I have come back from a dealer group that sells and repairs machines for hill farms and vineyards. Their customers carry seed, traps, tools and samples up slopes that no vehicle climbs. They want an electric coaxial octocopter with four folding arms and a closed cargo box, and would take 200 a year.

What they need:
- 20 kg of payload. With it, at least 8 minutes of hover with a fifth of the charge left.
- If one drive fails under full load, the craft must still land under control.
- It starts from a 2.3 m square pad, rotors included. Folded, it goes under a load-bed cover: 900 by 900 mm on the floor and 1 m high.
- Two people lift it, so 40 kg at most with batteries and no cargo.
- The box holds 25 litres or more, with an opening of at least 250 by 150 mm.
- It uses the packs they already own: 6S, 22.2 V, 22 Ah, 2.49 kg, 206 x 91 x 61 mm, each size within 2 mm, swelling up to 5 % across the 61. The packs report by a CAN data lead, and the chargers take them in series pairs, 44.4 V. One person changes the batteries in the field in 3 minutes without tools.
- Dust, drizzle and hosed-down yards: IP54 for everything that houses electrics.
- People load it by hand, so it needs a stop button on the body. A single fault in the stop circuit must not stop it in flight.
- The dealers' mechanics change a propeller or a bent skid with hand keys.

The dealers can pay a price that leaves us 9,000 euros of factory cost, without packs. We are a metalworking and moulding shop. We have no composite lay-up, and three people for final assembly.

# The design

I start with the weight. The craft may weigh 40 kg empty. My budget is 30.5 kg with batteries, but we can't lay up carbon, and metal may bring it to 35 kg. So I size for 55 kg at take-off: 540 N, or 135 N for each pair of rotors.

**Thrust, and one dead drive**

I take a 762 mm rotor that gives 150 N at 4,300 rpm. The lower rotor of a pair loses about a fifth, so a pod gives 270 N and the craft 1,080 N, twice its loaded weight. A 660 mm rotor would need 762/660, or 15 %, more hover power. A 914 mm rotor would fold to about 890 mm wide, which leaves 5 mm a side.

With one drive dead, its pod still has 150 N. Opposite pods need only match each other: at 100 N each on that diagonal, the other two carry (540 - 200)/2 = 170 N of their 270.

Each rotor needs 2.8 N m in loaded hover and 5.7 at full thrust. A frameless 120 rpm/V outrunner gives 0.08 N m/A x 72 A = 5.7 N m, so it drives directly, without a reducer. At 4,300 rpm its back voltage is 35.8 V, which leaves 8.6 V of the 44.4 to push the current. The shaft is 12 mm in two sealed 6901 bearings, 29.5 mm apart between centres.

**Arms that pass each other**

Folding the arms down is the obvious way, and it fails. The rotor axis is 554 mm beyond the joint and the pod with its lamp adds 57, but the front arms are only 562 mm above the ground. So they fold sideways about upright pins, through 121 degrees. Front and rear arms then both want a line about 190 mm from the centre plane. I put the rear arms 165 mm higher. A folded front arm's upper rotor ends at 668 mm, below the rear hinge pin's end at 698.

At full thrust a joint sees 270 N x 0.554 m = 150 N m, and I set the proof load at 350. Lift presses the tops of two flat stop faces together, 26 mm above the axis, and pulls on the hinge pin and on a hook opposite: 350/0.026 = 13.5 kN, about 7 kN each. The hook snaps over a 6 mm pin. A sprung slide is the second lock, and the only lock of a folded arm. A screwed clamp would be cheaper, but it can be left loose. The halves are milled from 7075. Turned over, the same pieces fit all four corners, so a year's 800 hinges need one set of fixtures. The cost aim decides that.

It also decides the tubes. A 45 x 1.2 mm 7075 tube weighs 0.27 kg; carbon of the same size would save 0.12 kg an arm, half a kilo in all. That doesn't justify buying in carbon. At the sleeve's mouth the stress is 270 N x 482 mm / 1,760 mm3 = 74 MPa.

**Blades that fold and survive**

Bought carbon blades, 16 to a craft, would eat the budget, so we mould them in PA6-GF30. I estimate the pull on each at 2.4 kN. On a bare nylon bore that is 2,400/(10 x 9) = 27 MPa, wet and turning, so I mould the root round a 7075 eye with a tongue into the neck. Each blade is held by friction at rest and straightened by its own pull. A propeller comes off with three screws.

**Batteries in one lift**

One series pair gives 22 Ah. At 170 A in loaded hover, four fifths of that lasts 6 minutes, or about 7 with 5 kg less to lift, which is too short. Two pairs give 44 x 0.8 x 60/170 = 12.4 minutes. Four loose packs would mean four straps to do in a field, so they are strapped on the bench into a moulded polycarbonate case with a handle. It is 142 mm wide inside. Two oversize, swollen packs take 132, and the 12 mm foam liners give way to 5 mm a side. The case slides in at the tail, hooks under a stop and takes two captive thumb screws. Packs and cargo both lie midway between the four pods, so a load in the middle of the box doesn't shift the trim fore and aft.

**Body, legs and box**

Two side plates of 2.5 mm 5052 stand 207 mm apart, joined by two milled cross beams that take the arms. The skin is moulded ASA, because lips behind the seams come free with the moulding. The box is folded from 1 mm sheet, with two hat ribs across the floor and a formed roof; at 200 a year that needs no costly tool. It stands on four posts directly on the leg joints, so the crossbars hardly bend, and comes off with four thumb screws. Legs are bent tube. Skids and crossbars are only screwed to the legs, and a skid comes off with its two tees and its feet.

**Current and signals**

Speed controllers sit on the arms, above and below each tube, in the rotors' wash. In the fuselage they would need a fan. Each has its own 80 A fuse, throttle line and run line, so one fault costs one drive. The eight drives can draw 8 x 72 = 576 A for seconds; each string has three 100 A fuses. Leads run inside beam, hinge and tube. Their slack lies as a loose coil in the tube, from which I expect a fold to draw 56 mm.

The stop button opens two channels, each with its own supply. Either one keeps the drives live, so a single break stops nothing in flight. The flight controller stands on four gel mounts: 2,800 N/m under 0.12 kg gives 24 Hz, about half the rotors' hover speed. Flight controller, radars, radio and satellite antenna are bought.

**Building it**

Plates, beams, posts and tray come first, then deck and distribution board, landing gear, arms, and then the skin, so that it comes off with arms and legs in place. Box, battery and tail door come last. In each motor the shaft goes into the bearing under the bell while a sleeve backs that inner ring. The bearing at the motor's foot follows, pressed on both rings at once, so no pressing force goes through the balls.

**Check against the brief**

- Payload 20 kg: met on thrust, 1,080 N against 540.
- Hover: 12.4 minutes by calculation, about 11 if the craft reaches 35 kg. To be tested.
- One drive dead: the forces balance, but several of the remaining drives run above the 35 A of motor current that loaded hover takes. It is for landing at once, and to be tested.
- Pad: met, 2.03 by 1.84 m over the rotor tips.
- Folded: met, about 810 by 760 mm and 876 high, with the blades laid back along the arms.
- Lifting mass: 30.5 kg budgeted, up to 35 expected. To be weighed.
- Box: met, 30 litres above the ribs, opening 300 by 180 mm.
- Packs: met on size, with room for swelling, 132 mm in 142. Whether their leads and the chargers take QS8 plugs is a question for the dealers.
- Battery change: no tools; four door screws, two case screws and five plugs. The 3 minutes are to be timed.
- IP54: gaskets, grommets, lips and foam are there. To be tested. The belly's eight 3 mm drains let in the 1 mm test wire, and need mesh. The motors are open for cooling, with potted windings, so they miss IP54 as drawn: they need closed housings, or the buyer's yes to potting alone, which I haven't asked for.
- Stop button: met by the two channels for one break or short, as each has its own fuse, and diodes to the drives. Both contacts share one plunger, whose faults are still to be analysed.
- Field repair: met, with hex keys for a propeller and a 7 mm spanner for a skid. The skid's two tapping screws have hexagon heads, because pan heads would need a screwdriver.
- Factory cost: not costed. Parts, shop time and three assemblers' hours at 200 a year must be summed against the 9,000 euros.

Weak spots that stay open: the latch's own 5 mm pivot sees 7,000/(2 x 19.6) = 178 MPa in shear at proof. That can yield the unhardened ISO 2338 pin, so it must become a hardened one, and needs a proof test before anything else in the hinge. The 8.6 V margin shrinks as the packs run down, and full thrust with it; what remains at a fifth of the charge with a drive dead has to be calculated. The skids are meant for a firm landing, not a crash at 2 m/s; the sink rate they bear isn't worked out yet, and must be before release. The blades need a spin test, wet and hot.

design.py (build123d, millimetres) builds the pieces and their assembly, and ends with product, the parts list, where each made piece names the folder of its shop programs. Its other words: bodies: what moves as one, the first standing still; joins: how the copies of a body hold; joints: a tree, each at 0 in the pose drawn; stops: copies that meet at the end of a range; springs: their two ends; cables: drawn only; order: each copy with the way it comes from, and how far; show: about six seconds of the product at work; carries: the load of its use; yearly: how many are made in a year; spec: the ratings, loads, sizes and flows of such a product; drives: what moves each axis; tools: tool points with their payload; balances: it walks, flies, swims or balances. Part 1 of 5:

FILE: design.py
"""Coaxial eight-rotor agricultural and cargo drone, with four folding arms and a cargo box."""

import math
from functools import cache

from build123d import *


# ---------------------------------------------------------------- Layout
# The nose points to -y. The rear arms stand higher than the front ones, so that they fold past each other.
SWEEP = 30                          # arms against the cross axis
ROOT_X, ROOT_Y = 128, 246           # middle of an arm's root face
FRONT_Z, REAR_Z = 562, 727          # arm axes
ARM = 582                           # root face to rotor axis
TUBE_D, TUBE_WALL = 45, 1.2
GLUE = 0.1                          # bond line
SEAM = 0.3                          # gap between lapped shells
FOAM_T, FOAM_GAP = 3, 2             # sealing tape, and the gap that it closes

VOLTS, HOVER_AMPS, MOTOR_AMPS = 44.4, 170, 72       # 12S; all drives in hover with the full load; one drive at its peak

# Metric threads: pitch and clearance hole
PITCH = {3: 0.5, 4: 0.7, 5: 0.8, 6: 1}
CLEAR = {3: 3.4, 4: 4.5, 5: 5.5, 6: 6.6}
CLINCH_HOLE = {3: 4.2, 4: 5.4, 5: 6.4, 6: 8.7}

# ---------------------------------------------------------------- Rotor (z = 0 on the pod's face)
ROTOR_D = 762
BLADE_PIVOT = 28                    # from the shaft
BLADE_ROOT_R, BLADE_ROOT_T, BLADE_ROOT_CHAMFER = 14, 9, 1.5
BLADE_NECK_X, BLADE_NECK_R = 24, 11.5               # the root runs out into the neck
BLADE_FADE_X, BLADE_FADE_T = (16, 36), 3            # between these places it thins to so much, and fades into the aerofoil without a step
# The root is moulded solid round a metal eye, whose tongue runs into the neck and is keyed through its holes
EYE_D, EYE_TONGUE_T, EYE_KEY_D, EYE_CLOCK_X, EYE_CLOCK_D = 19, 3, 4, 7.2, 2
EYE_TONGUE = [(0, -EYE_D / 2), (25, -6, 8), (42, 6.5, 3.5), (0, EYE_D / 2)]
EYE_KEYS = [(15.5, -3.5), (15.5, 4), (22, 0.5), (28.5, 3.3)]
HEEL_AT, HEEL_R = 21, 4.5           # the lag stop, which meets the clamp's boss
BLADE_BUSH_D, BLADE_PLAY, WASHER_D, WASHER_T = 10, 0.1, 20, 0.5
BUSH_SPIGOT_D, BUSH_SPIGOT_L, BUSH_FLANGE_D, BUSH_FLANGE_T = 7.5, 3, 17, 1
BOW_T, BOW_GAP = 0.4, 0.9           # curved spring washer: its sheet, and its height as fitted, at 45 N; free it is 1.7 high
BLADE_LAND = 0.8                    # height of the leading and trailing edges
BLADE_LAG, BLADE_LEAD = -72, 113    # a blade folds so far against and with its rotor's turning
BLADE_PARKED, PARK_SPLAY = (99, -71), 25
# radius, leading edge y and z, chord seen from above, drop to the trailing edge, thickness
BLADE_ROWS = [(40, 12, 0, 24, 0, 8.2), (52, 14, 0.5, 29, 1.5, 7.5), (72, 15, 2.5, 37, 8, 6.1), (96, 18, 4.5, 54, 18, 5),
              (122, 20, 5.5, 64, 23.5, 4.3), (160, 20, 5, 64, 20, 4.2), (205, 18, 4.5, 59, 15, 3.9), (250, 16, 4, 53, 11, 3.4),
              (295, 13, 3.5, 45, 7.5, 2.9), (335, 10, 3, 36, 5, 2.3), (364, 5, 2.5, 25, 3, 1.7), (ROTOR_D / 2, -4, 2, 10, 1, 1.1)]
# share of the chord, share of the thickness, camber as a share of what the chord exceeds the root's
AEROFOIL = [(0, 0, 0), (0.05, 0.5, 0.014), (0.15, 0.86, 0.038), (0.3, 1, 0.06), (0.5, 0.86, 0.065), (0.75, 0.48, 0.042), (1, 0, 0)]
BELL_TOP = 46.5
BLADE_Z = BELL_TOP + BUSH_FLANGE_T + WASHER_T + BLADE_ROOT_T / 2
CLAMP_Z = BLADE_Z + BLADE_ROOT_T / 2 + WASHER_T + BOW_GAP
CLAMP_L, CLAMP_W, CLAMP_T, CLAMP_BOSS_D = 82, 22, 4, 19

# ---------------------------------------------------------------- Motor (z = 0 on the pod's face)
SHAFT_D, BEARING_D, BEARING_W = 12, 24, 6           # 6901, sealed both sides
BEARING_Z = (-2.5, 27)
STATOR_D, STATOR_BORE, STATOR_Z, STATOR_H, SLOTS = 81, 30, 13, 20, 36
RING_D, RING_Z, RING_H, POLES = 91, 12.5, 21.5, 42
BELL_R, BELL_ROOF = 47, 37.5
BASE_R, BASE_H, BASE_FLOOR, PILOT_D = 45.5, 10, 2.5, 30
MOTOR_PCD = 42                      # 4 x M4
PHASE_Z, PHASE_PITCH, PHASE_D = 6.5, 5.5, 4
# A gap at each end of the bearings: a shim on the side that takes the thrust, a wave washer on the other.
SHIM_T, CLIP_T = 1.2, 1.1
SHIM_Z = (BEARING_Z[0] - SHIM_T, BEARING_Z[1] + BEARING_W)
CLIP_Z, COLLAR_Z = SHIM_Z[0] - CLIP_T, SHIM_Z[1] + SHIM_T            # groove for DIN 6799 9
SHAFT_FOOT, SHAFT_TOP, SHAFT_THREAD, SHAFT_BORE = -7.5, 52, 11, (7, 42)
SEAT_R = BEARING_D / 2 - 0.01       # N7
BASE_PROFILE = [(SEAT_R, -2.2), (12.3, -2.5), (14.68, -2.5), (14.98, -2.2), (14.98, 0), (BASE_R, 0), (BASE_R, BASE_H), (17, BASE_H),
                (17, STATOR_Z), (14.98, STATOR_Z), (14.98, 32.5), (14.48, 33), (12.3, 33), (SEAT_R, 32.7), (SEAT_R, BEARING_Z[1]),
                (10.5, BEARING_Z[1]), (10.5, BEARING_Z[0] + BEARING_W), (SEAT_R, BEARING_Z[0] + BEARING_W)]
BELL_PROFILE = [(45.52, 12.3), (45.82, 12), (BELL_R, 12), (BELL_R, 38), (46, 39), (46, 42), (41.5, BELL_TOP), (6, BELL_TOP),
                (6, BELL_ROOF + 0.5), (6.5, BELL_ROOF), (44, BELL_ROOF), (44, RING_Z + RING_H), (45.52, RING_Z + RING_H)]
SHAFT_PROFILE = [(0, SHAFT_FOOT), (5.5, SHAFT_FOOT), (6, SHAFT_FOOT + 0.5), (6, CLIP_Z), (4.5, CLIP_Z), (4.5, CLIP_Z + 1.15), (6, CLIP_Z + 1.15),
                 (6, COLLAR_Z - 0.8), (5.85, COLLAR_Z - 0.8), (5.85, COLLAR_Z), (7.75, COLLAR_Z),
                 (7.75, BELL_ROOF), (6.02, BELL_ROOF), (6.02, BELL_TOP), (5.95, BELL_TOP + 0.5), (5.95, SHAFT_TOP - 0.5), (5.45, SHAFT_TOP), (0, SHAFT_TOP)]
BLADE_BUSH_L, BLADE_BUSH_R = CLAMP_Z - BELL_TOP, (BLADE_BUSH_D - BLADE_PLAY) / 2
BLADE_BUSH_PROFILE = [(3.1, 0), (BUSH_FLANGE_D / 2, 0), (BUSH_FLANGE_D / 2, BUSH_FLANGE_T), (BLADE_BUSH_R, BUSH_FLANGE_T), (BLADE_BUSH_R, BLADE_BUSH_L),
                      *[(BUSH_SPIGOT_D / 2 + r, BLADE_BUSH_L + z) for r, z in ((0.02, 0), (0.02, BUSH_SPIGOT_L - 0.5), (-0.25, BUSH_SPIGOT_L))], (3.1, BLADE_BUSH_L + BUSH_SPIGOT_L)]

# ---------------------------------------------------------------- Pod (origin on the tube's axis, x outward)
POD_H, POD_GAP, POD_FLOOR = 40, 0.5, 3
POD_R, POD_RIM_R, POD_RIB_R, POD_FLAT = 54.5, 56, 58, 50
POD_PROFILE = [(PILOT_D / 2, POD_GAP), (POD_R + 1, POD_GAP), (POD_R + 1, 2), (POD_RIB_R - 0.5, 2), (POD_RIB_R, 2.5), (POD_RIB_R, 6), (POD_R - 0.7, 6),
               (POD_R - 0.7, 9), (POD_R, 9), (POD_R, 33), (POD_RIM_R, 33), (POD_RIM_R, POD_H - 0.5), (POD_RIM_R - 0.5, POD_H), (PILOT_D / 2, POD_H)]
POD_SCREW_X, POD_SCREW_Y, POD_SCREW_SINK = 42.3, 28.5, 4.5
POD_PIN_X, POD_THREAD, POD_ROOM_X = -50, 11, (-46, 43)
LAMP_D, LAMP_H, LAMP_SKIRT = 44, 7, 10
LAMP_BOARD_D, LAMP_BOARD_Z, LAMP_SCREW_X, LAMP_PIN = 35, -3, 12.5, 1.3
BOARD_T = 1.6

# ---------------------------------------------------------------- Speed controller (origin on its base's top face)
ESC_X, ESC_Z = -125, 26.5           # from the pod's middle
ESC_L, ESC_W, ESC_H, ESC_R, ESC_TAIL_R, ESC_WALL = 134, 52, 33.5, 6, 18, 1.5
ESC_BASE_T, ESC_POCKET, ESC_GASKET_T, ESC_PAD_T = 5, 3, 0.8, 1
ESC_DRAFT = 2
ESC_SQUEEZE, ESC_STOP_D = 0.2, 6    # gasket and pad are so much thicker than their gaps; the housing's feet
SPACER_D, SPACER_L = 7, 46          # through the tube, from base to base
ESC_BOLT_X, ESC_BOLT_WAY = (-30, 57), 9             # the inner bolt stands in a hole of the board
ESC_SCREWS = [(x, y) for x in (-54, 55) for y in (-14.5, 14.5)]
ESC_SCREW_SEAT = 4
ESC_WAY_X, ESC_WAY_D, GROMMET_H = -52, 20, 8        # leads from the tube
WAY_SIGNAL_X, WAY_LAMP_X = -3, 6    # their places in the grommet
PACK_LEAD, ARM_LEAD, SIGNAL_LEAD, AERIAL_LEAD, LAMP_LEAD = 6, 5, 3, 2, 1.2
ESC_BOARD_X, ESC_BOARD_L, ESC_BOARD_W, ESC_BOARD_R = 4, 88, 45, 2
ESC_BOARD_SCREWS, ESC_BOSS_D = [(x, y) for x in (-40, 40) for y in (-18.5, 18.5)], 7
ESC_BOARD_BOLT = (ESC_BOLT_X[0] - ESC_BOARD_X, 0)
# The pad lies between the bosses, clear of the bolt, and insulates the pins of both connectors.
PAD_OUTLINE = [(-29, -21, 2), (35, -21, 2), (35, -13, 2), (42, -13, 2), (42, 13, 2), (35, 13, 2), (35, 21, 2), (-29, 21, 2)]
GASKET_WINDOW = [(-48, -22.5, 3), (49, -22.5, 3), (49, -8, 3), (63.5, -8, 3), (63.5, 8, 3), (49, 8, 3), (49, 22.5, 3), (-48, 22.5, 3),
                 (-48, 9.5, 3), (-63.5, 9.5, 3), (-63.5, -9.5, 3), (-48, -9.5, 3)]
LEAD_Y, ESC_POWER_X, ESC_PHASE_X, ESC_PHASE_Y = 5.5, -24, 37, 8     # where the leads plug into the board
ESC_SIGNAL, ESC_LAMP = (-30.5, -14.5), (-32, 12)
ESC_SLOT_X, ESC_SLOT_PITCH, ESC_SLOT_W, ESC_SLOT_H, ESC_SEAM_X = -24, 9, 6, 6, -46
ESC_PORT_Z, ESC_PORT = POD_H + PHASE_Z - ESC_Z, (20, 7.5)
# Supply and phases each have one keyed, housed connector, whose pins are soldered through the board.
POLE_PIN_D, POLE_HOLE, POLE_PIN_OUT, CONNECTOR_T, CONNECTOR_KEY = 4, 4.2, 0.3, 8, 1.5
CONNECTOR_Z = ESC_PORT_Z - ESC_PAD_T - BOARD_T      # the leads' height over the board
SUPPLY_POLES, PHASE_POLES = (-LEAD_Y, LEAD_Y), (-ESC_PHASE_Y, 0, ESC_PHASE_Y)

# ---------------------------------------------------------------- Arm hinge (origin on the root face, pivot on +y, latch on -y)
HINGE_H, HINGE_W, JOINT_X, SLEEVE_END, SOCKET_X = 52, 54, 28, 100, 42
PIVOT_Y, PIVOT_D, LUG_R, LUG_H, CHEEK_Z = 32, 10, 10.5, 26, 14
FOLD = 121
ROOT_SCREWS = [(y, z) for y in (-15, 15) for z in (-17.5, 17.5)]
ROOT_SEAT_X, ROOT_PILOT, ROOT_CHAMFER, FORK_X = 9, 2, 4, JOINT_X - LUG_R - 0.15
SLEEVE_CHAMFER, SLEEVE_PAD_Y, SLEEVE_WAY, SLEEVE_LEAD_IN = 14, 36, 37, 0.7
# One screw under the lock slide pins the bonded tube. It ends in the tube's wall, and leaves the cable way clear
SLEEVE_BOLT_X, SLEEVE_BOLT_L, SLEEVE_BOLT_SINK_D = 52, 10, 7.5
SLEEVE_BOLT_SEAT = TUBE_D / 2 - TUBE_WALL + SLEEVE_BOLT_L
LATCH_Y, CATCH_X, LATCH_X, LATCH_H, LATCH_OUT, LATCH_OPEN = -33, 19, 68, 28, -43, 9.5
HOOK_PLAY, PLAY_SCREW_Y, PLAY_THREAD = 0.15, -22.5, 10      # a set screw in the stop face takes up the hook's play
PIN_GRIP = 0.02                     # holes for m6 dowels are reamed so much under size
PIN_BOND = 0.03                     # and so much over size where the dowel is bonded, which leaves a loaded eye free of hoop stress
CATCH_FIN_Z, CATCH_FIN_T, LATCH_FIN_T, LATCH_STEP, LATCH_GROOVE = 7, 4.2, 16, 5.5, 1.2
LATCH_SLOT_W, LATCH_POCKET_L, LATCH_POCKET_Y = 6.4, 20, -39.5       # the latch's fin lies in a pocket behind its slot
SPRING_X, SPRING_Y = 87, (-25.5, -39)
SPRING_D, SPRING_WIRE, SPRING_COILS, SPRING_FREE = 7, 1, 5, 16.5
WAY_CHAMFER = 1                     # where the leads pass from root to sleeve
# The lock slide on the pivot's side: its teeth drop beside a sector of the root, with the arm spread and with it folded.
SECTOR_R, TOOTH_W, TOOTH_TIP, TOOTH_PLAY, SLIDE_TRAVEL = 16.5, 6, 13.3, 0.15, 3.7
SLIDE_X, SLIDE_H, SLIDE_T, SLIDE_PLAY, SLIDE_SLOT_W = (49, 82), 35, 3, 0.15, 4
SLIDE_PIN = (60, 31)
SLIDE_SPRING_D, SLIDE_SPRING_WIRE, SLIDE_SPRING_COILS, SLIDE_SPRING_FREE = 6, 0.6, 8, 23
SLIDE_SPRING_X, SLIDE_POCKET_Y = (SLIDE_PIN[0] + 2.5, SLIDE_X[1] - 2.5), SLIDE_PIN[1] - SLIDE_SPRING_D / 2 - 0.3
HINGE_BUSH_PROFILE = [(5, 0.9), (8.5, 0.9), (8.5, 0), (6.02, 0), (6.02, -9.5), (5.7, -10), (5, -10)]
HINGE_PIN_PROFILE = [(0, 28), (6.5, 28), (7, 27.5), (7, 26), (4.7, 26), (4.7, 24.9), (4.98, 24.9), (4.98, -26.1), (4, -26.1), (4, -27.2), (4.98, -27.2), (4.98, -28.5), (4.3, -29.2), (0, -29.2)]

# ---------------------------------------------------------------- Frame
BEAM_H, BEAM_FACE, BEAM_TAPER, BEAM_FLANK, BEAM_BACK, BEAM_WALL = 72, -35, 24, 34, 60, 2.2
BEAM_WAY, BEAM_BORE, BEAM_THREAD = 24, (25, 50), 13
BEAM_GROMMET_L, BEAM_GROMMET_HEAD = 8, (32, 19, 1.5)
LEAD_Z, SIGNAL_Z = 5.6, 2.3         # an arm's power and signal leads lie so far above and below its axis
BEAM_POST_X, BEAM_BOLT_Y, BEAM_BOLT_Z = 84, 50, (-28, -3, 22)       # the top bolt's head lies under the side shell's lip
BEAM_BOLT_HOLE = 6.2                # a close fit: these bolts carry the arms' pitching moment in shear
BEAM_GROOVES, BEAM_GROOVE_W, BEAM_GROOVE_Y = [side * BEAM_POST_X + x for side in (-1, 1) for x in (-8.5, 8.5)], 3, -30.5
PLATE_X, PLATE_T = 103.5, 2.5       # inner face of the side plates
POST_AF, POST_THREAD, POST_HOLE_X = 10, 15, (-62, -45, 45, 62)
LEG_Y, MOUNT_Z, MOUNT_SCREW_Z = 150, 471, 26
POST_LOW, POST_HIGH, BOARD_POST_Y = MOUNT_Z - MOUNT_SCREW_Z, 479, 210
# A leg mount's lower screw goes into a post, its upper one into a nut; the other posts have screws of their own.
POSTS = [(y, z) for z in (POST_LOW, POST_HIGH) for y in (-LEG_Y, LEG_Y)] + [(BOARD_POST_Y, POST_LOW)]
MOUNT_NUTS = [(y, MOUNT_Z + MOUNT_SCREW_Z) for y in (-LEG_Y, LEG_Y)]
DOOR_TAB_Y, DOOR_TAB_X, DOOR_SCREW_X, DOOR_SCREW_Z = 224, 81, 88, (472, 660)
SHELL_SCREWS = [(-185, 505), (-110, 712), (0, 464), (105, 738), (211, 600)]
CANOPY_SCREWS = [(40, 783), (150, 783)]
SHEET_T = 1.5                       # tray and deck
PACK_L, PACK_W, PACK_H = 206, 61, 91                # 6S 22 Ah; each size +-2, and they swell by 5 % across their width
# The four packs are strapped into a case on the bench. It slides in at the tail door, hooks under the tray's stop, and is held by two captive thumb screws.
# Soft foam lines it: two packs that are oversize and swollen, 132 wide, press the side liners to half their thickness.
SIDE_LINER_T, SIDE_SQUEEZE, STOP_LINER_T, STOP_SQUEEZE, LINER_W, STOP_LINER_L, MAT_T = 12, 2, 6, 1, 19, 104, 1.5
CASE_WALL, CASE_SOLE_Z, CASE_DRAFT, CASE_RUNNER_IN = 2.5, 4, 0.6, 2.5
CASE_FLOOR_Z, CASE_H = CASE_SOLE_Z + CASE_WALL, 186
CASE_W, CASE_L = 2 * (PACK_W + SIDE_LINER_T - SIDE_SQUEEZE + CASE_WALL), PACK_L + 2 * (STOP_LINER_T - STOP_SQUEEZE + CASE_WALL)      # at its floor
CASE_POST, CASE_RAIL, CASE_TAIL = 24, 14, (84, 30)  # its posts and rails; the tail's width and length
CASE_TOE, CASE_TOE_Z, CASE_RIB = (50, 3, 9), 13, (120, 3, 5)                        # toe and ribs: width, thickness, length
CASE_END_W, CASE_END_Z = 107, [(36, 94), (123, 175)]                                # windows in its ends, with a rib above each
CASE_SCREWS, CASE_SCREW_HOLE, CASE_WELL = [(x, CASE_L / 2 + 18) for x in (-30, 30)], 7, (12, 6)     # a screw floats in its hole, and its retainer rises in a well
CASE_WINDOW, CASE_WINDOWS, CASE_DRAIN = (84, 74, 8), [(0, y) for y in (-50, 50)], 8
HANDLE_Z, HANDLE_SPAN, HANDLE_D, HANDLE_REACH = 111, 120, 14, 52                    # on the rear rail, level with the battery's middle; 38 clear for the fingers
RETAINER_T = 0.8                    # a slackened case screw springs up until its retainer meets the roof of the well
MAT_SIZE = (2 * PACK_W - 8, PACK_L - 8, 4)
STRAP_Y, STRAP_W, STRAP_T, STRAP_SLOT = 55, 25, 1.2, 7
TRAY_PLAY = 1.5                     # each side of the case
TRAY_Z, TRAY_W, TRAY_H, TRAY_Y = POST_HIGH + POST_AF / 2, CASE_W + 2 * (TRAY_PLAY + SHEET_T), 24, (-158, 220)
TRAY_FLARE, TRAY_FLARE_Y, TRAY_FLARE_L, TRAY_FLARE_Z = 25, 226, 14, 6               # its sides flare out, and centre the case before it reaches the door's tabs
TRAY_STOP_Y, TRAY_STOP_W, TRAY_STOP_H = -CASE_L / 2 - 0.25, 70, 24
TRAY_WINDOW, TRAY_WINDOWS, TRAY_PLUG_WAY = (116, 92, 10), [(0, y) for y in (-46, 58)], (114, 166)   # the way for the packs' plugs: its width, and where it begins
DECK_Z, DECK_Y, DECK_NOSE_Y, DECK_FLANGE = 705, (-105, 125), -222, 22
DECK_WAY_AT, DECK_WAY = (80, 88), (34, 52, 8)
DECK_SCREWS = [(y, 691) for y in (-85, 10, 105)]
NOSE_SCREW_X, NOSE_SCREW_Z = 30, 674
NOSE_RADAR_Z, RADAR_UNIT = 634, (48, 66, 24)        # it looks ahead through the nose panel
DAMPERS, DAMPER_H, SOCKET_H = [(x, y) for x in (-34, 34) for y in (-42, 42)], 8, 14
HUB_Y, HUB_L, HUB_W, HUB_LIFT = 91, 116, 64, 8.5
HUB_SCREWS = [(x, y) for x in (-53, 53) for y in (-27, 27)]
HUB_FRONT_ARMS, HUB_REAR_ARMS = [(53, -8), (53, 8)], [(16, 27), (36, 27)]          # sockets of the upper and lower drives, on the right
HUB_POWER, HUB_FLIGHT = (38, -27), (15, -27)        # on each side: a 12 V feed, and a lead to the flight controller
HUB_SOCKETS = {"stop A": (-32, -15), "stop B": (-32, -7), "status lamp": (-32, 1), "side radar": (-32, 9), "height radar": (-20, -15),
               "nose radar": (32, -15), "radio": (32, -3), "battery": (32, 9)}
FLIGHT_SOCKETS, FLIGHT_L = (-18, -6, 6, 18), 72
MODULE_X, MODULE_H, POWER_MODULE_Y, RECEIVER_Y, RECEIVER_L = 72, 15, -45, 22, 46
PDB_Y, PDB_L, PDB_W, PDB_T, SPACER_T = (LEG_Y + BOARD_POST_Y) / 2, 196, 76, 2.4, 1.6
PDB_Z = POST_LOW + POST_AF / 2 + SPACER_T
PDB_SCREWS = [(x, y) for x in (POST_HOLE_X[0], POST_HOLE_X[-1]) for y in (LEG_Y - PDB_Y, BOARD_POST_Y - PDB_Y)]
PACK_PLUGS, PACK_PIN, PACK_SOCKET_H, PACK_PLUG_H = [(x, 13) for x in (-42, -14, 14, 42)], 6.3, 28, 52    # QS8
# Each drive's pair is soldered through the board, and ends in an XT90 beside its arm's root. The front arms' pairs leave it downward.
ARM_POLES_X, ARM_ROWS = (84, 91), (-16.5, -5.5, 5.5, 16.5)                          # plus lies inboard, beside its fuse
ARM_PLUG, ARM_PIN = (21, 10.3, 40), 5.5
FRONT_PLUG_Y, FRONT_PLUG_Z, REAR_PLUG_Y, REAR_PLUG_Z = -112, (582, 542), (160, 196), 532     # the ends toward the board, of the upper and the lower drive
PACK_PIN_D, ARM_WIRE_HOLE, BOARD_NUT_HOLE = 7, 3.3, 6.4
DATA_AT, DATA_PLUG, SENSE_AT = (0, 30), (16, 8, 26), (0, -33)                       # the packs' data leads come in one plug; a lead takes all readings to the hub
TIE_MOUNT, TIE_W, TIE_T = (19, 19, 4), 3.6, 1.1
AUX_PLUG = (52, -12)                # feed of the power modules

# ---------------------------------------------------------------- Fuselage skin
WALL, LIP_T, LIP_LAP = 2.5, 1.5, 5  # a lip lies behind each seam between shells
BODY_X, SPINE_X, TAIL_Y = 112, 66, 272
KEEL_Z, CHINE_Z, NOSE_SEAM_Z = 410, 430, 715
PROW_Y, PROW_Z, PROW_R, PROW_CROWN = 58, 545, 330, 5        # the nose is an arc about this cross axis
BROW, CHEEK, RIDGE = (46, -163, 787), (BODY_X, -123, 757), (79, 77, 863)
SHOULDER, HIP, RUMP_Z = (111, 110, 823), (111, 226, 778), 797
SEAM_Z = 766                        # canopy seam at the spine; it falls to the cheek
PANEL_LINE = (1.2, 1.2)             # width and depth of the grooves round the canopy's facets
DOOR_Y, DOOR_SEAT_Y, DOOR_BOSS_D, DOOR_WELL = 238, 259, 12.6, (8, 7)               # a screw's retainer moves in the well of its boss
VENT_X, VENT_Y, VENT_W, FILTER_T = (30, 45, 59), -237, 4, 0.6
GNSS_Y, GNSS_Z, GNSS_PCD, RECESS = -66, 799, 36, (36, 62)   # the recess's floor runs out on the crown, so that it drains
GNSS_SEAL = (44, 2)                 # O-ring under the antenna, round its screws and its lead
RADAR_AT, RADAR_SIZE, RADAR_OUT = (20, 553), (84, 108), 54
RADAR_SCREWS = [(y, z) for y in (-30, 30) for z in (-43, 43)]
RADIO_AT, RADIO_SCREW_Y, LEAD_HOLE = (20, 623), 22, 16
RADIO_SOCKETS, RADIO_SOCKET = [(-2.5, -3.5), (2.5, -3.5)], (4, 3)                    # for its two antennas
PATCH_AT, PATCH = (105, 798), (28, 38, 3)
LINK_PATCH_AT = (-65, FRONT_Z)      # the radio link's antennas lie on both flanks, behind the front hinges
BUTTON_AT, STATUS_AT = (-45, 648), (-45, 617)
BLISTER_AT, BLISTER_D, BLISTER_OUT = (182, 700), 52, 15     # under each rear arm
ALTIMETER_AT, ALTIMETER, ALTIMETER_TILT = (-36, -204, 419), (44, 40, 16), 15        # it looks down through the floor, and ahead of the box
CAMERA_Y, CAMERA_SIZE, CAMERA_LIFT, LENS_D, LENS_L = -226, 19, 2, 10, 18            # it looks ahead through the chin
DRAINS, DRAIN_D = [(x, y) for x in (-75, 75) for y in (-180, -50, 50, 200)], 3      # in each bay of the belly
DOOR_VENT_Z = 640
LEG_NOTCH = [(30, KEEL_Z), (30, 450, 4), (20, 460, 4), (20, 509.5, 4)]              # so wide that a shell comes off over the legs
LEG_SEAL_T, LEG_SEAL_LAP = 5, 6

# ---------------------------------------------------------------- Landing gear
LEG_X, LEG_D, LEG_WALL, LEG_SLOPE, LEG_BEND_R = 225, 30, 1.5, 33, 60
KNUCKLE_AT, KNUCKLE_H, KNUCKLE_SOCKET, KNUCKLE_BOLT = (170, 437), 26, 23, 11
KNUCKLE_PROFILE = [(15.1, KNUCKLE_SOCKET), (15.1, 0.5), (15.6, 0), (18.5, 0), (19, 0.5), (19, 4), (17.5, 4), (17.5, 19), (19, 19), (19, KNUCKLE_H), (0, KNUCKLE_H), (0, KNUCKLE_SOCKET)]
MOUNT_X, MOUNT_H, MOUNT_W, MOUNT_SEAT = 136, 76, 25, 10
TONGUE_T, TONGUE_R, TONGUE_X, TONGUE_Z = 10, 7, 123, 9
BAR_Z, BAR_WALL, TEE_H, TEE_D, TEE_REACH, TEE_SEAT = 104, 1, 52, 36, 62, 19
SKID_Z, SKID_L, FOOT_D, FOOT_L, FOOT_END = 26, 610, 52, 34, 6
SKID_TEE_L, STEM_D, STEM_TOP = 44, 28, 114
BAR_BOLT_X = 197
FLUTE_X, FLUTE_W, FLUTE_Y = 7.5, 2, 15              # along the knuckle's waist

# ---------------------------------------------------------------- Cargo box
BOX_W, BOX_D, BOX_Z, BOX_TOP, BOX_T, BOX_BEND = 386, 340, 136, 388, 1, 3
BOX_POST_X, BOX_FLANGE, BOX_SILL = 173, 14, 32
RIB_Y, RIB_W, RIB_H, RIB_FOOT = 52, 32, 14, 10
RIB_SLOT, RIB_SLOT_PITCH, RIB_STRIP = (27, 4), 80, (25, 1.5)        # for 25 mm lashing straps; rubber against slipping
ROOF_T, ROOF_SKIRT = 1.5, 9
HATCH_W, HATCH_H, HATCH_LAP = 300, 180, 25
KEYHOLE_D, KEYHOLE_LIFT, HATCH_GRIP = 17, 11, (120, 12)
HATCH_SCREWS = [(x, z) for x in (-HATCH_W / 2 - 11, HATCH_W / 2 + 11) for z in (-70, 70)]
BOX_MID = (BOX_Z + BOX_TOP - BOX_T) / 2
SPIGOT_D, SPIGOT_L = 9, 2           # a post is bonded into its tee
BOX_POST_PROFILE = [(3.3, -SPIGOT_L), (SPIGOT_D / 2 - 0.3, -SPIGOT_L), (SPIGOT_D / 2, 0.3 - SPIGOT_L), (SPIGOT_D / 2, 0), (7.5, 0), (7.5, 7), (10, 9.5),
                    (10, BOX_Z - BAR_Z - TEE_SEAT), (3.3, BOX_Z - BAR_Z - TEE_SEAT)]


# ================================================================ Sketches and features that many pieces share
UP, DOWN = (Align.CENTER, Align.CENTER, Align.MIN), (Align.CENTER, Align.CENTER, Align.MAX)
CUT, KEEP = Mode.SUBTRACT, Mode.INTERSECT


def tan(degrees):
    return math.tan(math.radians(degrees))


def polar(radius, degrees):
    return radius * math.cos(math.radians(degrees)), radius * math.sin(math.radians(degrees))


def facing(point, way):
    """A place whose z axis points that way."""
    return Location(Plane(point, z_dir=way))


def outline(*corners):
    """A flat face through (x, y) corners; a third number rounds that corner."""
    with BuildSketch() as face:
        Polygon(*[corner[:2] for corner in corners], align=None)
        for x, y, *radius in corners:
            if radius:
                fillet(face.vertices().sort_by_distance((x, y, 0))[0], radius[0])
    return face.sketch


def both_sides(*corners):
    """The corners of a right half, followed by their mirror images."""
    return [*corners, *[(-x, *rest) for x, *rest in reversed(corners) if x]]


def half(profile):
    """A (radius, z) profile, standing ready to be revolved about z."""
    return Plane.XZ * outline(*profile)


def bore(d, depth):
    """A flat-bottomed hole, down from the current places."""
    Cylinder(d / 2, depth, align=DOWN, mode=CUT)


def tapped(d, depth):
    """A blind metric thread, drilled three pitches deeper."""
    bore(d, depth)
    bore(d - PITCH[d], depth + 3 * PITCH[d])


def cone(d, height, draft, mode=Mode.ADD):
    """A boss or pin that is d across at the current places, and narrows by its draft toward height (up or down)."""
    tip = d / 2 - abs(height) * tan(draft)
    Cone(*((d / 2, tip) if height > 0 else (tip, d / 2)), abs(height), align=UP if height > 0 else DOWN, mode=mode)


def channel(width, height, t, bend):
    """The section of a sheet bent to a U: its back lies on y = 0, its legs rise to height."""
    w = width / 2
    return outline(*both_sides((w, 0, bend + t), (w, height), (w - t, height), (w - t, t, bend)))


def angle(back, leg, t, bend):
    """The section of a sheet bent to an L with its heel at the origin: the back runs to -x, the leg to +y."""
    return outline((-back, 0), (0, 0, bend + t), (0, leg), (-t, leg), (-t, t, bend), (-back, t))


def sectors(inner, outer, count, spoke, radius, turn=0, bosses=(), boss_r=0):
    """Windows with round corners between the spokes of a wheel."""
    with BuildSketch() as windows:
        Circle(outer)
        Circle(inner, mode=CUT)
        with PolarLocations(outer / 2 + 1, count, turn):
            Rectangle(outer, spoke, mode=CUT)
        if bosses:
            with Locations(*bosses):
                Circle(boss_r, mode=CUT)
        offset(amount=-radius)
        offset(amount=radius)
    return windows.sketch


def turned(profile):
    with BuildPart() as piece:
        revolve(half(profile), Axis.Z)
    return piece.part


# ================================================================ Rotor
def mean_line(nose_y, nose_z, chord, drop):
    return [(nose_y - at * chord, nose_z - at * drop + camber * (chord - BLADE_ROWS[0][3])) for at, _, camber in AEROFOIL]


def blade_section(radius, nose_y, nose_z, chord, drop, thick):
    """One aerofoil of the blade, with a small land at each edge."""
    halves = [(BLADE_LAND + share * (thick - BLADE_LAND)) / 2 for _, share, _ in AEROFOIL]
    sides = [[(y, z + side * h) for (y, z), h in zip(mean_line(nose_y, nose_z, chord, drop), halves)] for side in (1, -1)]
    with BuildSketch(Plane.YZ.offset(radius - BLADE_PIVOT)) as section:
        with BuildLine():
            for points in sides:
                add(Edge.make_spline([Vector(*p) for p in points], parameters=[at for at, _, _ in AEROFOIL]))
            Line(sides[0][0], sides[1][0])
            Line(sides[0][-1], sides[1][-1])
        make_face()
    return section.sketch


HEEL = 180 - BLADE_LAG + math.degrees(math.acos((BLADE_PIVOT ** 2 + HEEL_AT ** 2 - (CLAMP_BOSS_D / 2 + HEEL_R) ** 2) / (2 * BLADE_PIVOT * HEEL_AT)))


def heel_pocket():
    """Cores out the heel from below"""
    with BuildPart() as pocket:
        with BuildSketch(Plane.XY.offset(-BLADE_ROOT_T / 2)):
            with PolarLocations(HEEL_AT - 2.5, 1, HEEL):
                SlotOverall(8, 2.8)
        extrude(amount=BLADE_ROOT_T - 3, taper=2)
    return pocket.part


@cache
def make_blade_eye():
    """Runs greased on the blade bush, and takes the blade's pull of 2.4 kN and its bending off the nylon. Turned over, it serves the other hand.
    At full thrust the tongue bears 177 MPa and the nylon 45; in hover with the full load, 107 and 25."""
    with BuildPart() as eye:
        Cylinder(EYE_D / 2, BLADE_ROOT_T)
        with BuildSketch():
            add(outline(*EYE_TONGUE))
            with Locations(*EYE_KEYS):
                Circle(EYE_KEY_D / 2, mode=CUT)
        extrude(amount=EYE_TONGUE_T / 2, both=True)
        Hole(BLADE_BUSH_D / 2)
        with Locations((EYE_CLOCK_X, 0)):                           # a pin of the mould clocks it
            Hole(EYE_CLOCK_D / 2)
    return eye.part


def blade_root():
    """The eye, its taper to the neck, and the heel, which touches the clamp's boss at full lag."""
    flank = math.degrees(math.acos((BLADE_ROOT_R - BLADE_NECK_R) / BLADE_NECK_X))
    (eye_x, eye_y), (neck_x, neck_y) = polar(BLADE_ROOT_R, flank), polar(BLADE_NECK_R, flank)
    with BuildSketch() as root:
        Circle(BLADE_ROOT_R)
        add(outline((eye_x, -eye_y), (BLADE_NECK_X + neck_x, -neck_y), (BLADE_NECK_X + neck_x, neck_y), (eye_x, eye_y)))
        with Locations((BLADE_NECK_X, 0)):
            Circle(BLADE_NECK_R)
        with PolarLocations(HEEL_AT / 2, 1, HEEL):
            SlotCenterToCenter(HEEL_AT, 2 * HEEL_R)
        fillet(root.vertices().sort_by_distance((*polar(BLADE_ROOT_R - 1, HEEL), 0))[:2], 2)
    return root.sketch


@cache
def make_blade_ccw():
    """Folding blade, 30 x 12 inch: 15 kg of thrust a rotor at 4300 rpm."""
    with BuildPart() as blade:
        extrude(blade_root(), amount=BLADE_ROOT_T / 2, both=True)
        chamfer(blade.edges().filter_by(Plane.XY), BLADE_ROOT_CHAMFER)
        (begin, end), face = BLADE_FADE_X, BLADE_ROOT_T / 2
        for side in (-1, 1):
            extrude(Plane.XZ * outline((begin, side * face), (end, side * BLADE_FADE_T / 2), (end, side * face)), amount=BLADE_ROOT_R, both=True, mode=CUT)
        add(Solid.make_loft([blade_section(*row).wire() for row in BLADE_ROWS]))
        Hole(EYE_D / 2)
        add([make_blade_eye(), heel_pocket()], mode=CUT)
    return blade.part


@cache
def make_blade_cw():
    with BuildPart() as blade:
        add(mirror(make_blade_ccw(), Plane.XZ, mode=Mode.PRIVATE))
    return blade.part


@cache
def make_blade_bush():
    """Washers and blade are stacked on its flange before it is pressed into the clamp, so a propeller holds together any way up.
    The blade screw is tightened on it, and the spring washer alone sets the blade's friction."""
    return turned(BLADE_BUSH_PROFILE)


@cache
def make_blade_clamp():
    with BuildPart() as clamp:
        with BuildSketch(Plane.XY.offset(CLAMP_Z)):
            SlotOverall(CLAMP_L, CLAMP_W)
        extrude(amount=CLAMP_T)
        with Locations((0, 0, BELL_TOP)):
            Cylinder(CLAMP_BOSS_D / 2, CLAMP_Z - BELL_TOP, align=UP)
        with Locations(facing((0, 0, BELL_TOP), (0, 0, -1))):       # pilot on the shaft's end
            bore(SHAFT_D, SHAFT_TOP + 1 - BELL_TOP)
        with Locations((0, 0, CLAMP_Z + CLAMP_T)):
            Hole(CLEAR[5] / 2)
            with GridLocations(2 * BLADE_PIVOT, 0, 2, 1):
                Hole(BUSH_SPIGOT_D / 2)
    return clamp.part


# ================================================================ Motor
@cache
def make_motor_bell():
    with BuildPart() as bell:
        revolve(half(BELL_PROFILE), Axis.Z)
        pivots = [(-BLADE_PIVOT, 0), (BLADE_PIVOT, 0)]
        extrude(Pos(0, 0, BELL_ROOF) * sectors(13, 41, 6, 4, 3.2, 0, pivots, 8.5), amount=BELL_TOP - BELL_ROOF, mode=CUT)     # cooling windows
        with Locations(*pivots):
            Hole(6 / 2)
    return bell.part


@cache
def make_motor_shaft():
    with BuildPart() as shaft:
        revolve(half(SHAFT_PROFILE), Axis.Z)
        with Locations((0, 0, SHAFT_TOP)):
            tapped(5, SHAFT_THREAD)
        with Locations(facing((0, 0, SHAFT_FOOT), (0, 0, -1))):
            bore(*SHAFT_BORE)
    return shaft.part


MOTOR_SCREWS = [polar(MOTOR_PCD / 2, 45 + 90 * k) for k in range(4)]


@cache
def make_motor_base():
    with BuildPart() as base:
        revolve(half(BASE_PROFILE), Axis.Z)
        with BuildSketch(Plane.XY.offset(BASE_FLOOR)) as well:      # room for the winding and its leads
            Circle(BASE_R - 2)
            Circle(17, mode=CUT)
            with Locations(*MOTOR_SCREWS):
                Circle(4.5, mode=CUT)
            fillet(well.vertices().filter_by(lambda v: 16.9 < math.hypot(v.X, v.Y) < 17.1 and abs(v.Y) > 1), 4.2)
            with Locations((-BASE_R, 0)):
                Rectangle(12, 3 * PHASE_PITCH + 1)
        extrude(amount=BASE_H - BASE_FLOOR, mode=CUT)
        extrude(sectors(27, 41, 4, 10, 4.2, 45), amount=BASE_FLOOR, mode=CUT)
        with Locations(*MOTOR_SCREWS):
            Hole(4 / 2)
    return base.part


@cache
def make_stator():
    """Wound stator of the frameless 8120 outrunner."""
    with BuildPart() as stator:
        with BuildSketch(Plane.XY.offset(STATOR_Z)):
            Circle(STATOR_D / 2)
            with PolarLocations(STATOR_D / 2 - 4, SLOTS, 180 / SLOTS):
                Rectangle(14, 1.2, mode=CUT)
            add(sectors(18, 25, 6, 4, 1.5), mode=CUT)
            Circle(STATOR_BORE / 2, mode=CUT)
        extrude(amount=STATOR_H)
        with Locations((0, 0, STATOR_Z + STATOR_H / 2)):
            with PolarLocations(STATOR_D / 2 - 6, SLOTS):
                Box(8.6, 3.9, STATOR_H + 6)
    return stator.part


@cache
def make_magnet_ring():
    """Flux ring and magnets of the frameless 8120 outrunner."""
    with BuildPart() as ring:
        with BuildSketch(Plane.XY.offset(RING_Z)):
            Circle(RING_D / 2)
            Circle(RING_D / 2 - 1.7, mode=CUT)
            with PolarLocations(STATOR_D / 2 + 2.1, POLES):
                Rectangle(3.2, 5)
        extrude(amount=RING_H)
    return ring.part


# ================================================================ Pod
@cache
def make_pod_half():
    """Two of these clamp the tube between them; each carries one motor."""
    with BuildPart() as pod:
        revolve(half(POD_PROFILE), Axis.Z)
        split(bisect_by=Plane.YZ.offset(POD_FLAT), keep=Keep.BOTTOM)
        with BuildSketch():                                         # hollow, between the two saddles
            Circle(POD_R - 1.8)
            with Locations((sum(POD_ROOM_X) / 2, 0)):
                Rectangle(POD_ROOM_X[1] - POD_ROOM_X[0], 2 * POD_R, mode=KEEP)
            with GridLocations(2 * POD_SCREW_X, 2 * POD_SCREW_Y, 2, 2):
                Circle(4.5, mode=CUT)
            offset(amount=-5.3)
            offset(amount=5.3)
        extrude(amount=POD_H - POD_FLOOR, mode=CUT)
        extrude(sectors(27, 41, 4, 10, 5.3, 45), amount=POD_H, mode=CUT)
        Cylinder(TUBE_D / 2, 3 * POD_R, rotation=(0, 90, 0), mode=CUT)
        with Locations(*MOTOR_SCREWS):
            Hole(CLEAR[4] / 2)
        with Locations(*[(x, POD_SCREW_Y, POD_H) for x in (-POD_SCREW_X, POD_SCREW_X)]):
            CounterBoreHole(CLEAR[4] / 2, 3.7, POD_SCREW_SINK)
        with Locations(*[facing((x, -POD_SCREW_Y, POD_GAP), (0, 0, -1)) for x in (-POD_SCREW_X, POD_SCREW_X)]):
            tapped(4, POD_THREAD)
        with Locations((POD_PIN_X, 0)):                             # a dowel clocks the tube
            Hole((4 - PIN_GRIP) / 2)
    return pod.part


@cache
def make_lamp_cap():
    """Smoked lens that closes the tube's end; z = 0 is that end. It is set in silicone, and can be prised out."""
    r, skirt = LAMP_D / 2, TUBE_D / 2 - TUBE_WALL - GLUE
    with BuildPart() as cap:
        revolve(half([(0, LAMP_H), (r - 4.5, LAMP_H), (r - 4, LAMP_H - 0.8), (r - 0.2, LAMP_H - 1.2, 2.5), (r, 0), (skirt, 0), (skirt - 0.1, -LAMP_SKIRT),
                      (skirt - 1.7, -LAMP_SKIRT), (skirt - 2, LAMP_H - 3, 1), (r - 5.5, LAMP_H - 2.2), (0, LAMP_H - 2.2)]), Axis.Z)
        with Locations(*[(x, 0, LAMP_BOARD_Z) for x in (-LAMP_SCREW_X, LAMP_SCREW_X)]):
            cone(4.6, 8.5, -1)
            cone(1.8, 7.5, 0.6, CUT)
    return cap.part


@cache
def make_lamp_board():
    with BuildPart() as board:
        Cylinder(LAMP_BOARD_D / 2, BOARD_T, align=UP)
        with GridLocations(2 * LAMP_SCREW_X, 0, 2, 1):
            Hole(2.4 / 2)
    return board.part


# ================================================================ Speed controller
def plate(length, width, radius, t, holes, d):
    """A flat piece with round corners and a pattern of holes."""
    with BuildPart() as piece:
        with BuildSketch():
            RectangleRounded(length, width, radius)
            with Locations(*holes):
                Circle(d / 2, mode=CUT)
        extrude(amount=t)
    return piece.part


ESC_BOSSES = [(ESC_BOARD_X + x, y) for x, y in ESC_BOARD_SCREWS]


@cache
def make_controller_base():
    """Heat spreader, saddled on the tube."""
    with BuildPart() as base:
        with BuildSketch():
            RectangleRounded(ESC_L, ESC_W, ESC_R)
        extrude(amount=-ESC_BASE_T)
        with Locations(*ESC_BOSSES):                                # they carry the board, and limit the pad's squeeze
            Cylinder(ESC_BOSS_D / 2, ESC_PAD_T, align=UP)
        with BuildSketch(Plane.XY.offset(-ESC_BASE_T)):             # lightening pockets
            with Locations((ESC_BOARD_X, 0)), GridLocations(0, 32, 1, 2):
                RectangleRounded(72, 15, 5.2)
        extrude(amount=ESC_POCKET, mode=CUT)
        with Locations((0, 0, -ESC_Z)):
            Cylinder(TUBE_D / 2, ESC_L, rotation=(0, 90, 0), mode=CUT)
        with Locations(*[facing((x, 0, SPACER_L / 2 - ESC_Z), (0, 0, 1)) for x in ESC_BOLT_X]):
            bore(SPACER_D + 0.2, ESC_BASE_T)
            Hole(CLEAR[4] / 2)
        with Locations((ESC_WAY_X, 0)):
            Hole(ESC_WAY_D / 2)
        with Locations(*ESC_SCREWS, *ESC_BOSSES):
            Hole(3 / 2)
    return base.part


@cache
def controller_body(inset):
    """The housing's outer form, or with an inset the room inside it."""
    lean = ESC_H * tan(ESC_DRAFT)
    with BuildPart() as body:
        with BuildSketch():
            RectangleRounded(ESC_L - 2 * inset, ESC_W - 2 * inset, ESC_R - inset)
        extrude(amount=ESC_H - inset, taper=ESC_DRAFT)
        with BuildSketch(Plane.XZ):
            add(outline((-ESC_L / 2 + inset - 1, -5), (-ESC_L / 2 + inset + lean + 0.4, ESC_H - inset + 0.01, ESC_TAIL_R - inset), (ESC_L, ESC_H - inset + 0.01), (ESC_L, -5)))
        extrude(amount=ESC_W, both=True, mode=KEEP)
    return body.part

def controller_wells():
    """The four wells in which the housing's screws sit."""
    with BuildPart() as wells:
        with Locations(*[(x, y, ESC_SCREW_SEAT) for x, y in ESC_SCREWS]):
            cone(6.2, ESC_H, -1.7)
            cone(CLEAR[3] + 0.3, -ESC_SCREW_SEAT, 2.2)
    return wells.part


def controller_slots():
    """Cooling slots across the housing's roof."""
    with BuildPart() as slots:
        with BuildSketch(Plane.XZ):
            with Locations((ESC_SLOT_X, ESC_H)), GridLocations(ESC_SLOT_PITCH, 0, 4, 1):
                add(outline(*both_sides((ESC_SLOT_W / 2 - 0.5, -ESC_SLOT_H, 1), (ESC_SLOT_W / 2 + 0.1, 1))))
        extrude(amount=ESC_W, both=True)
    return slots.part


def port_outline(grow=0):
    """The notch for the phase sleeve, about the middle lead. It is open to the rim, so the housing lifts off with the motor wired."""
    w, top, rim = ESC_PORT[0] / 2 + grow, ESC_PORT[1] / 2 + grow, ESC_GASKET_T - ESC_PORT_Z
    return outline(*both_sides((w + (top - rim) * tan(ESC_DRAFT), rim), (w, top, top)))


def controller_port():
    with BuildPart() as port:
        extrude(Plane.YZ.offset(ESC_L / 2 - 3.5) * Pos(0, ESC_PORT_Z) * port_outline(), amount=4)
    return port.part


@cache
def make_controller_housing():
    bay = 1.5 * ESC_SLOT_PITCH + ESC_SLOT_W / 2 + ESC_WALL
    with BuildPart() as inside:
        with BuildSketch(Plane.XZ):                                 # the roof dips under the slots
            with Locations((ESC_SLOT_X, ESC_H)):
                add(outline(*both_sides((bay - 0.6, -ESC_SLOT_H - ESC_WALL, 2), (bay, 0))))
        extrude(amount=ESC_W, both=True)
        with Locations(*[(x, y, ESC_GASKET_T) for x, y in ESC_SCREWS]):
            cone(6.1 + 2 * ESC_WALL, ESC_H, -1.7)
    with BuildPart() as seam:                                       # the line of the end cap, cast in one with it
        with BuildSketch(Plane.XZ):
            with Locations((ESC_SEAM_X, 0)):
                add(outline(*both_sides((0.4, 0), (1.1, ESC_H + 1))))
        extrude(amount=ESC_W, both=True)
        add(controller_body(0.5), mode=CUT)
    with BuildPart() as housing:
        add(controller_body(0))
        add(controller_body(ESC_WALL) - inside.part, mode=CUT)
        split(bisect_by=Plane.XY.offset(ESC_GASKET_T))
        with Locations(*[(x, y, ESC_GASKET_T) for x, y in ESC_SCREWS]):     # feet, which limit the gasket's squeeze
            cone(ESC_STOP_D, -ESC_GASKET_T, 3)
        add([controller_slots(), controller_wells(), controller_port(), seam.part], mode=CUT)
    return housing.part


@cache
def make_controller_gasket():
    with BuildPart() as gasket:
        with BuildSketch():
            RectangleRounded(ESC_L, ESC_W, ESC_R)
            add(outline(*GASKET_WINDOW), mode=CUT)
            with Locations(*ESC_SCREWS):
                Circle(ESC_STOP_D / 2 + 0.1, mode=CUT)
        extrude(amount=ESC_GASKET_T + ESC_SQUEEZE)
    return gasket.part


@cache
def make_thermal_pad():
    """Gap filler with an adhesive back."""
    with BuildPart() as pad:
        extrude(outline(*PAD_OUTLINE), amount=ESC_PAD_T + ESC_SQUEEZE)
    return pad.part


@cache
def make_lead_grommet():
    """Seals the controller against the tube and grips its leads."""
    r = ESC_WAY_D / 2
    with BuildPart() as grommet:
        revolve(half([(0, 0), (r + 0.5, 0), (r + 0.5, 1.5 - GROMMET_H), (r - 0.3, -GROMMET_H), (0, -GROMMET_H)]), Axis.Z)
        with BuildSketch():                                         # the head takes the leads' pull
            SlotOverall(ESC_WAY_D + 2.6, 17)
        extrude(amount=1.2)
        for at, d in (((0, LEAD_Y), ARM_LEAD), ((0, -LEAD_Y), ARM_LEAD), ((WAY_SIGNAL_X, 0), SIGNAL_LEAD), ((WAY_LAMP_X, 0), 2 * LAMP_LEAD)):
            with Locations(at):
                Hole(d / 2)
            with Locations((*at, -GROMMET_H)):                      # flared where the lead bends away
                cone(d + 1.6, 3, 16, CUT)
    return grommet.part


TUBE_SPACER_PROFILE = [(2.15, 0), (SPACER_D / 2 - 0.3, 0), (SPACER_D / 2, 0.3), (SPACER_D / 2, SPACER_L - 0.3), (SPACER_D / 2 - 0.3, SPACER_L), (2.15, SPACER_L)]


@cache
def make_tube_spacer():
    """Takes the pull of a controller bolt, which would crush the tube"""
    return turned(TUBE_SPACER_PROFILE)


@cache
def make_controller_board():
    with BuildPart() as board:
        add(plate(ESC_BOARD_L, ESC_BOARD_W, ESC_BOARD_R, BOARD_T, ESC_BOARD_SCREWS, 3.2))
        with Locations(ESC_BOARD_BOLT):
            Hole(ESC_BOLT_WAY / 2)
        with Locations(*[(ESC_POWER_X, y) for y in SUPPLY_POLES], *[(ESC_PHASE_X, y) for y in PHASE_POLES]):
            Hole(POLE_HOLE / 2)
    return board.part


@cache
def make_phase_sleeve():
    """Stays on the motor's three leads and guards them. It stands on the gasket, and the housing's notch slides down over it; z = 0 is the housing's nose."""
    behind = ESC_WALL + 0.2
    with BuildPart() as sleeve:
        with BuildSketch():
            SlotOverall(ESC_PORT[0] + 4, ESC_PORT[1] + 3.5)
        extrude(amount=10, taper=3)
        extrude(port_outline(0.3), amount=-behind)
        extrude(Pos(0, 0, -behind) * port_outline(0.7), amount=-1.2, taper=15)      # a barb behind the housing's wall
        with GridLocations(PHASE_PITCH, 0, 3, 1):
            Hole(PHASE_D / 2)
    return sleeve.part


# ================================================================ Arm and hinge
@cache
def make_arm_tube():
    with BuildPart() as tube:
        with BuildSketch(Plane.YZ.offset(SOCKET_X)):
            Circle(TUBE_D / 2)
            Circle(TUBE_D / 2 - TUBE_WALL, mode=CUT)
        extrude(amount=ARM + POD_FLAT - SOCKET_X)
        with Locations(facing((SLEEVE_BOLT_X, TUBE_D / 2, 0), (0, 1, 0))):
            bore(4.1, TUBE_D / 2)
        with Locations(*[(ARM + ESC_X + x, 0, 0) for x in ESC_BOLT_X]):
            Hole((SPACER_D + 0.1) / 2)
        with Locations((ARM + ESC_X + ESC_WAY_X, 0, 0)):
            Hole(ESC_WAY_D / 2)
        with Locations((ARM + POD_PIN_X, 0, 0)):
            Hole(4.1 / 2)
    return tube.part


def cable_way(inset):
    """The cross-shaped opening between the four root screws."""
    with BuildSketch() as way:
        SlotOverall(40 - 2 * inset, 21 - 2 * inset)
        SlotOverall(44 - 2 * inset, 16 - 2 * inset, rotation=90)
        offset(amount=3 + inset)
        offset(amount=-3 - inset)
    return way.sketch


def lug(side, reach):
    """A hinge lug with its web, which leaves it at 30 degrees: toward the fuselage (-1) or the pod (1)."""
    x, y = polar(LUG_R, 60)
    with BuildSketch() as shape:
        with Locations((JOINT_X, PIVOT_Y)):
            Circle(LUG_R)
            add(outline((0, 0), (side * x, y), (side * reach, y - (reach - x) * tan(30)), (side * reach, -LUG_R), (0, -LUG_R)))
    return shape.sketch


def lug_relief():
    """The cutter's way out where a lug meets the stop face"""
    with Locations((JOINT_X, PIVOT_Y - LUG_R - 4.2)):
        Cylinder(4.2, HINGE_H, mode=CUT)


def fin(x, radius, flush=None):
    """An eye on the latch side; it may run on to end flush with a face."""
    side, foot, tip = -HINGE_W / 2, radius + 4.25, LATCH_Y - 5.6
    far = [(flush, tip, 5), (flush, side + 2)] if flush else [(x + radius, tip, 5), (x + radius, side, 4.2), (x + foot, side), (x + foot, side + 2)]
    return outline((x - foot, side + 2), (x - foot, side), (x - radius, side, 4.2), (x - radius, tip, 5), *far)


def lock_sector():
    """The raised part of the root's lugs, between the two places of the slide's teeth."""
    flank = TOOTH_W / 2 + TOOTH_PLAY
    with BuildSketch() as sector:
        Circle(SECTOR_R)
        for turn, side in ((0, 1), (FOLD, -1)):
            with Locations(Rot(0, 0, turn) * Pos(0, side * (flank + SECTOR_R))):
                Rectangle(4 * SECTOR_R, 2 * SECTOR_R, mode=KEEP)
        Circle(LUG_R)
        fillet(sector.vertices().filter_by(lambda v: abs(math.hypot(v.X, v.Y) - LUG_R) < 0.01 and v.Y > 1), 2.6)
    return Pos(JOINT_X, PIVOT_Y) * sector.sketch


@cache
def make_hinge_root():
    with BuildPart() as root:
        with BuildSketch(Plane.YZ):
            w, h, c = HINGE_W / 2, HINGE_H / 2, ROOT_CHAMFER
            add(outline((w, -h), (w, h), (c - w, h), (-w, h - c), (-w, c - h), (c - w, -h)))
        extrude(amount=JOINT_X)
        extrude(lug(-1, JOINT_X) + lock_sector(), amount=HINGE_H / 2, both=True)
        lug_relief()
        with BuildSketch(Plane.YZ.offset(FORK_X)):                  # the fork; its floor stops the folded arm
            with Locations((PIVOT_Y + 5.5, 0)):
                RectangleRounded(34, 2 * CHEEK_Z, 3.2)
        extrude(amount=3 * LUG_R, mode=CUT)
        for z in (-CATCH_FIN_Z, CATCH_FIN_Z):
            extrude(Pos(0, 0, z) * fin(CATCH_X, 6, flush=JOINT_X), amount=CATCH_FIN_T / 2, both=True)
        extrude(Plane.YZ * cable_way(0.05), amount=-ROOT_PILOT)
        extrude(Plane.YZ * cable_way(ROOT_PILOT), amount=JOINT_X, both=True, mode=CUT)
        extrude(Plane.YZ.offset(JOINT_X) * cable_way(ROOT_PILOT - WAY_CHAMFER), amount=-WAY_CHAMFER, taper=45, mode=CUT)
        with Locations(*[facing((JOINT_X, y, z), (1, 0, 0)) for y, z in ROOT_SCREWS]):
            bore(10.5, JOINT_X - ROOT_SEAT_X)
            bore(CLEAR[6], JOINT_X)
        with Locations((JOINT_X, PIVOT_Y)):
            Hole(PIVOT_D / 2)
        with Locations((CATCH_X, LATCH_Y)):
            Hole((6 + PIN_BOND) / 2)
        with Locations(facing((JOINT_X, PLAY_SCREW_Y, 0), (1, 0, 0))):
            tapped(4, PLAY_THREAD)
    return root.part


@cache
def make_hinge_sleeve():
    w, h, c = HINGE_W / 2, HINGE_H / 2, SLEEVE_CHAMFER
    pad_end, (pin_x, pin_y), seat = SLIDE_X[1], SLIDE_PIN, SLIDE_SPRING_X[1]
    with BuildPart() as sleeve:
        with BuildSketch(Plane.YZ.offset(JOINT_X)):
            add(outline(*both_sides((w - c, -h), (w, c - h), (w, h - c), (w - c, h))))
        extrude(amount=SLEEVE_END - JOINT_X)
        with Locations((JOINT_X, PIVOT_Y)):                         # room for the root's two lugs and their sectors
            Cylinder(LUG_R + 0.5, HINGE_H, mode=CUT)
        with Locations(*[facing((JOINT_X, PIVOT_Y, z), (0, 0, z)) for z in (-h, h)]):
            bore(2 * SECTOR_R + 1, h - LUG_H / 2)
        with BuildSketch() as web:
            add(lug(1, 24))
            add(outline((JOINT_X + 12, 22), (SLEEVE_END, 22), (SLEEVE_END, w), (pad_end, w, 4.2), (pad_end, SLEEVE_PAD_Y, 1), (JOINT_X + 12, SLEEVE_PAD_Y)))
            fillet(web.vertices().filter_by(lambda v: abs(v.Y - SLEEVE_PAD_Y) < 0.01).sort_by(Axis.X)[0], 8)
        extrude(amount=LUG_H / 2, both=True)
        lug_relief()
        extrude(fin(LATCH_X, 5.5), amount=LATCH_FIN_T / 2, both=True)
        with BuildSketch():                                         # the ends of this slot stop the slide
            with Locations((pin_x + SLIDE_TRAVEL / 2, pin_y)):
                SlotOverall(5 + SLIDE_TRAVEL, 5.2)
        extrude(amount=LUG_H / 2, both=True, mode=CUT)
        with BuildSketch(Plane.XZ.offset(-SLEEVE_PAD_Y)):           # pocket for its spring, widened to a flat seat
            with Locations(((pin_x + seat) / 2, 0)):
                RectangleRounded(seat - pin_x, SLIDE_SPRING_D + 0.6, 1.6)
            with Locations((seat - 2, 0)):
                RectangleRounded(4, SLIDE_SPRING_D + 4, 1.6)
        extrude(amount=SLEEVE_PAD_Y - SLIDE_POCKET_Y, mode=CUT)
        with Locations(facing((SLEEVE_END, 0, 0), (1, 0, 0))):
            bore(TUBE_D + 2 * GLUE, SLEEVE_END - SOCKET_X)
            bore(SLEEVE_WAY, SLEEVE_END - JOINT_X)
            cone(TUBE_D + 2 * (GLUE + SLEEVE_LEAD_IN), -1, 45, CUT)
        with Locations(facing((JOINT_X, 0, 0), (-1, 0, 0))):
            cone(SLEEVE_WAY + 2 * WAY_CHAMFER, -WAY_CHAMFER, 45, CUT)
        with Locations((JOINT_X, PIVOT_Y)):
            Hole(12 / 2)
        with Locations((LATCH_X, LATCH_Y)):
            Hole(5.03 / 2)
        with Locations(facing((SLEEVE_BOLT_X, SLEEVE_PAD_Y, 0), (0, 1, 0))):
            bore(SLEEVE_BOLT_SINK_D, SLEEVE_PAD_Y - SLEEVE_BOLT_SEAT)
            bore(4, SLEEVE_PAD_Y)
        with Locations(facing((SPRING_X, -w, 0), (0, -1, 0))):
            bore(SPRING_D + 1, w + SPRING_Y[0])
    return sleeve.part


@cache
def make_lock_slide():
    """The second lock of a spread arm, which drops only when the arm is home, and the only one of a folded arm. A finger draws it toward the pod."""
    (front, rear), tip, under = SLIDE_X, JOINT_X + TOOTH_TIP, SLEEVE_PAD_Y + SLIDE_PLAY
    inner, outer, low, high = HINGE_W / 2 - 0.8, under + SLIDE_T, PIVOT_Y - TOOTH_W / 2, PIVOT_Y + TOOTH_W / 2
    with BuildPart() as slide:
        extrude(outline((tip, low, 0.5), (front, low, 2.6), (front, inner), (rear, inner, 2), (rear, outer, 1), (front, outer, 1), (front, high, 2.6), (tip, high, 0.5)),
                amount=SLIDE_H / 2, both=True)
        with Locations((0, under, 0)):                              # it straddles the sleeve's pad
            Box(2 * SLEEVE_END, under, LUG_H + 2 * SLIDE_PLAY, align=(Align.CENTER, Align.MAX, Align.CENTER), mode=CUT)
        with BuildSketch(Plane.XZ.offset(-outer)):                  # a blade holds the spring back through this slot while the pin goes in
            with Locations((rear, 0)):
                SlotOverall(2 * (rear - SLIDE_PIN[0]), SLIDE_SLOT_W)
        extrude(amount=SLIDE_T, mode=CUT)
        with Locations(SLIDE_PIN):
            Hole((5 + PIN_BOND) / 2)
    return slide.part
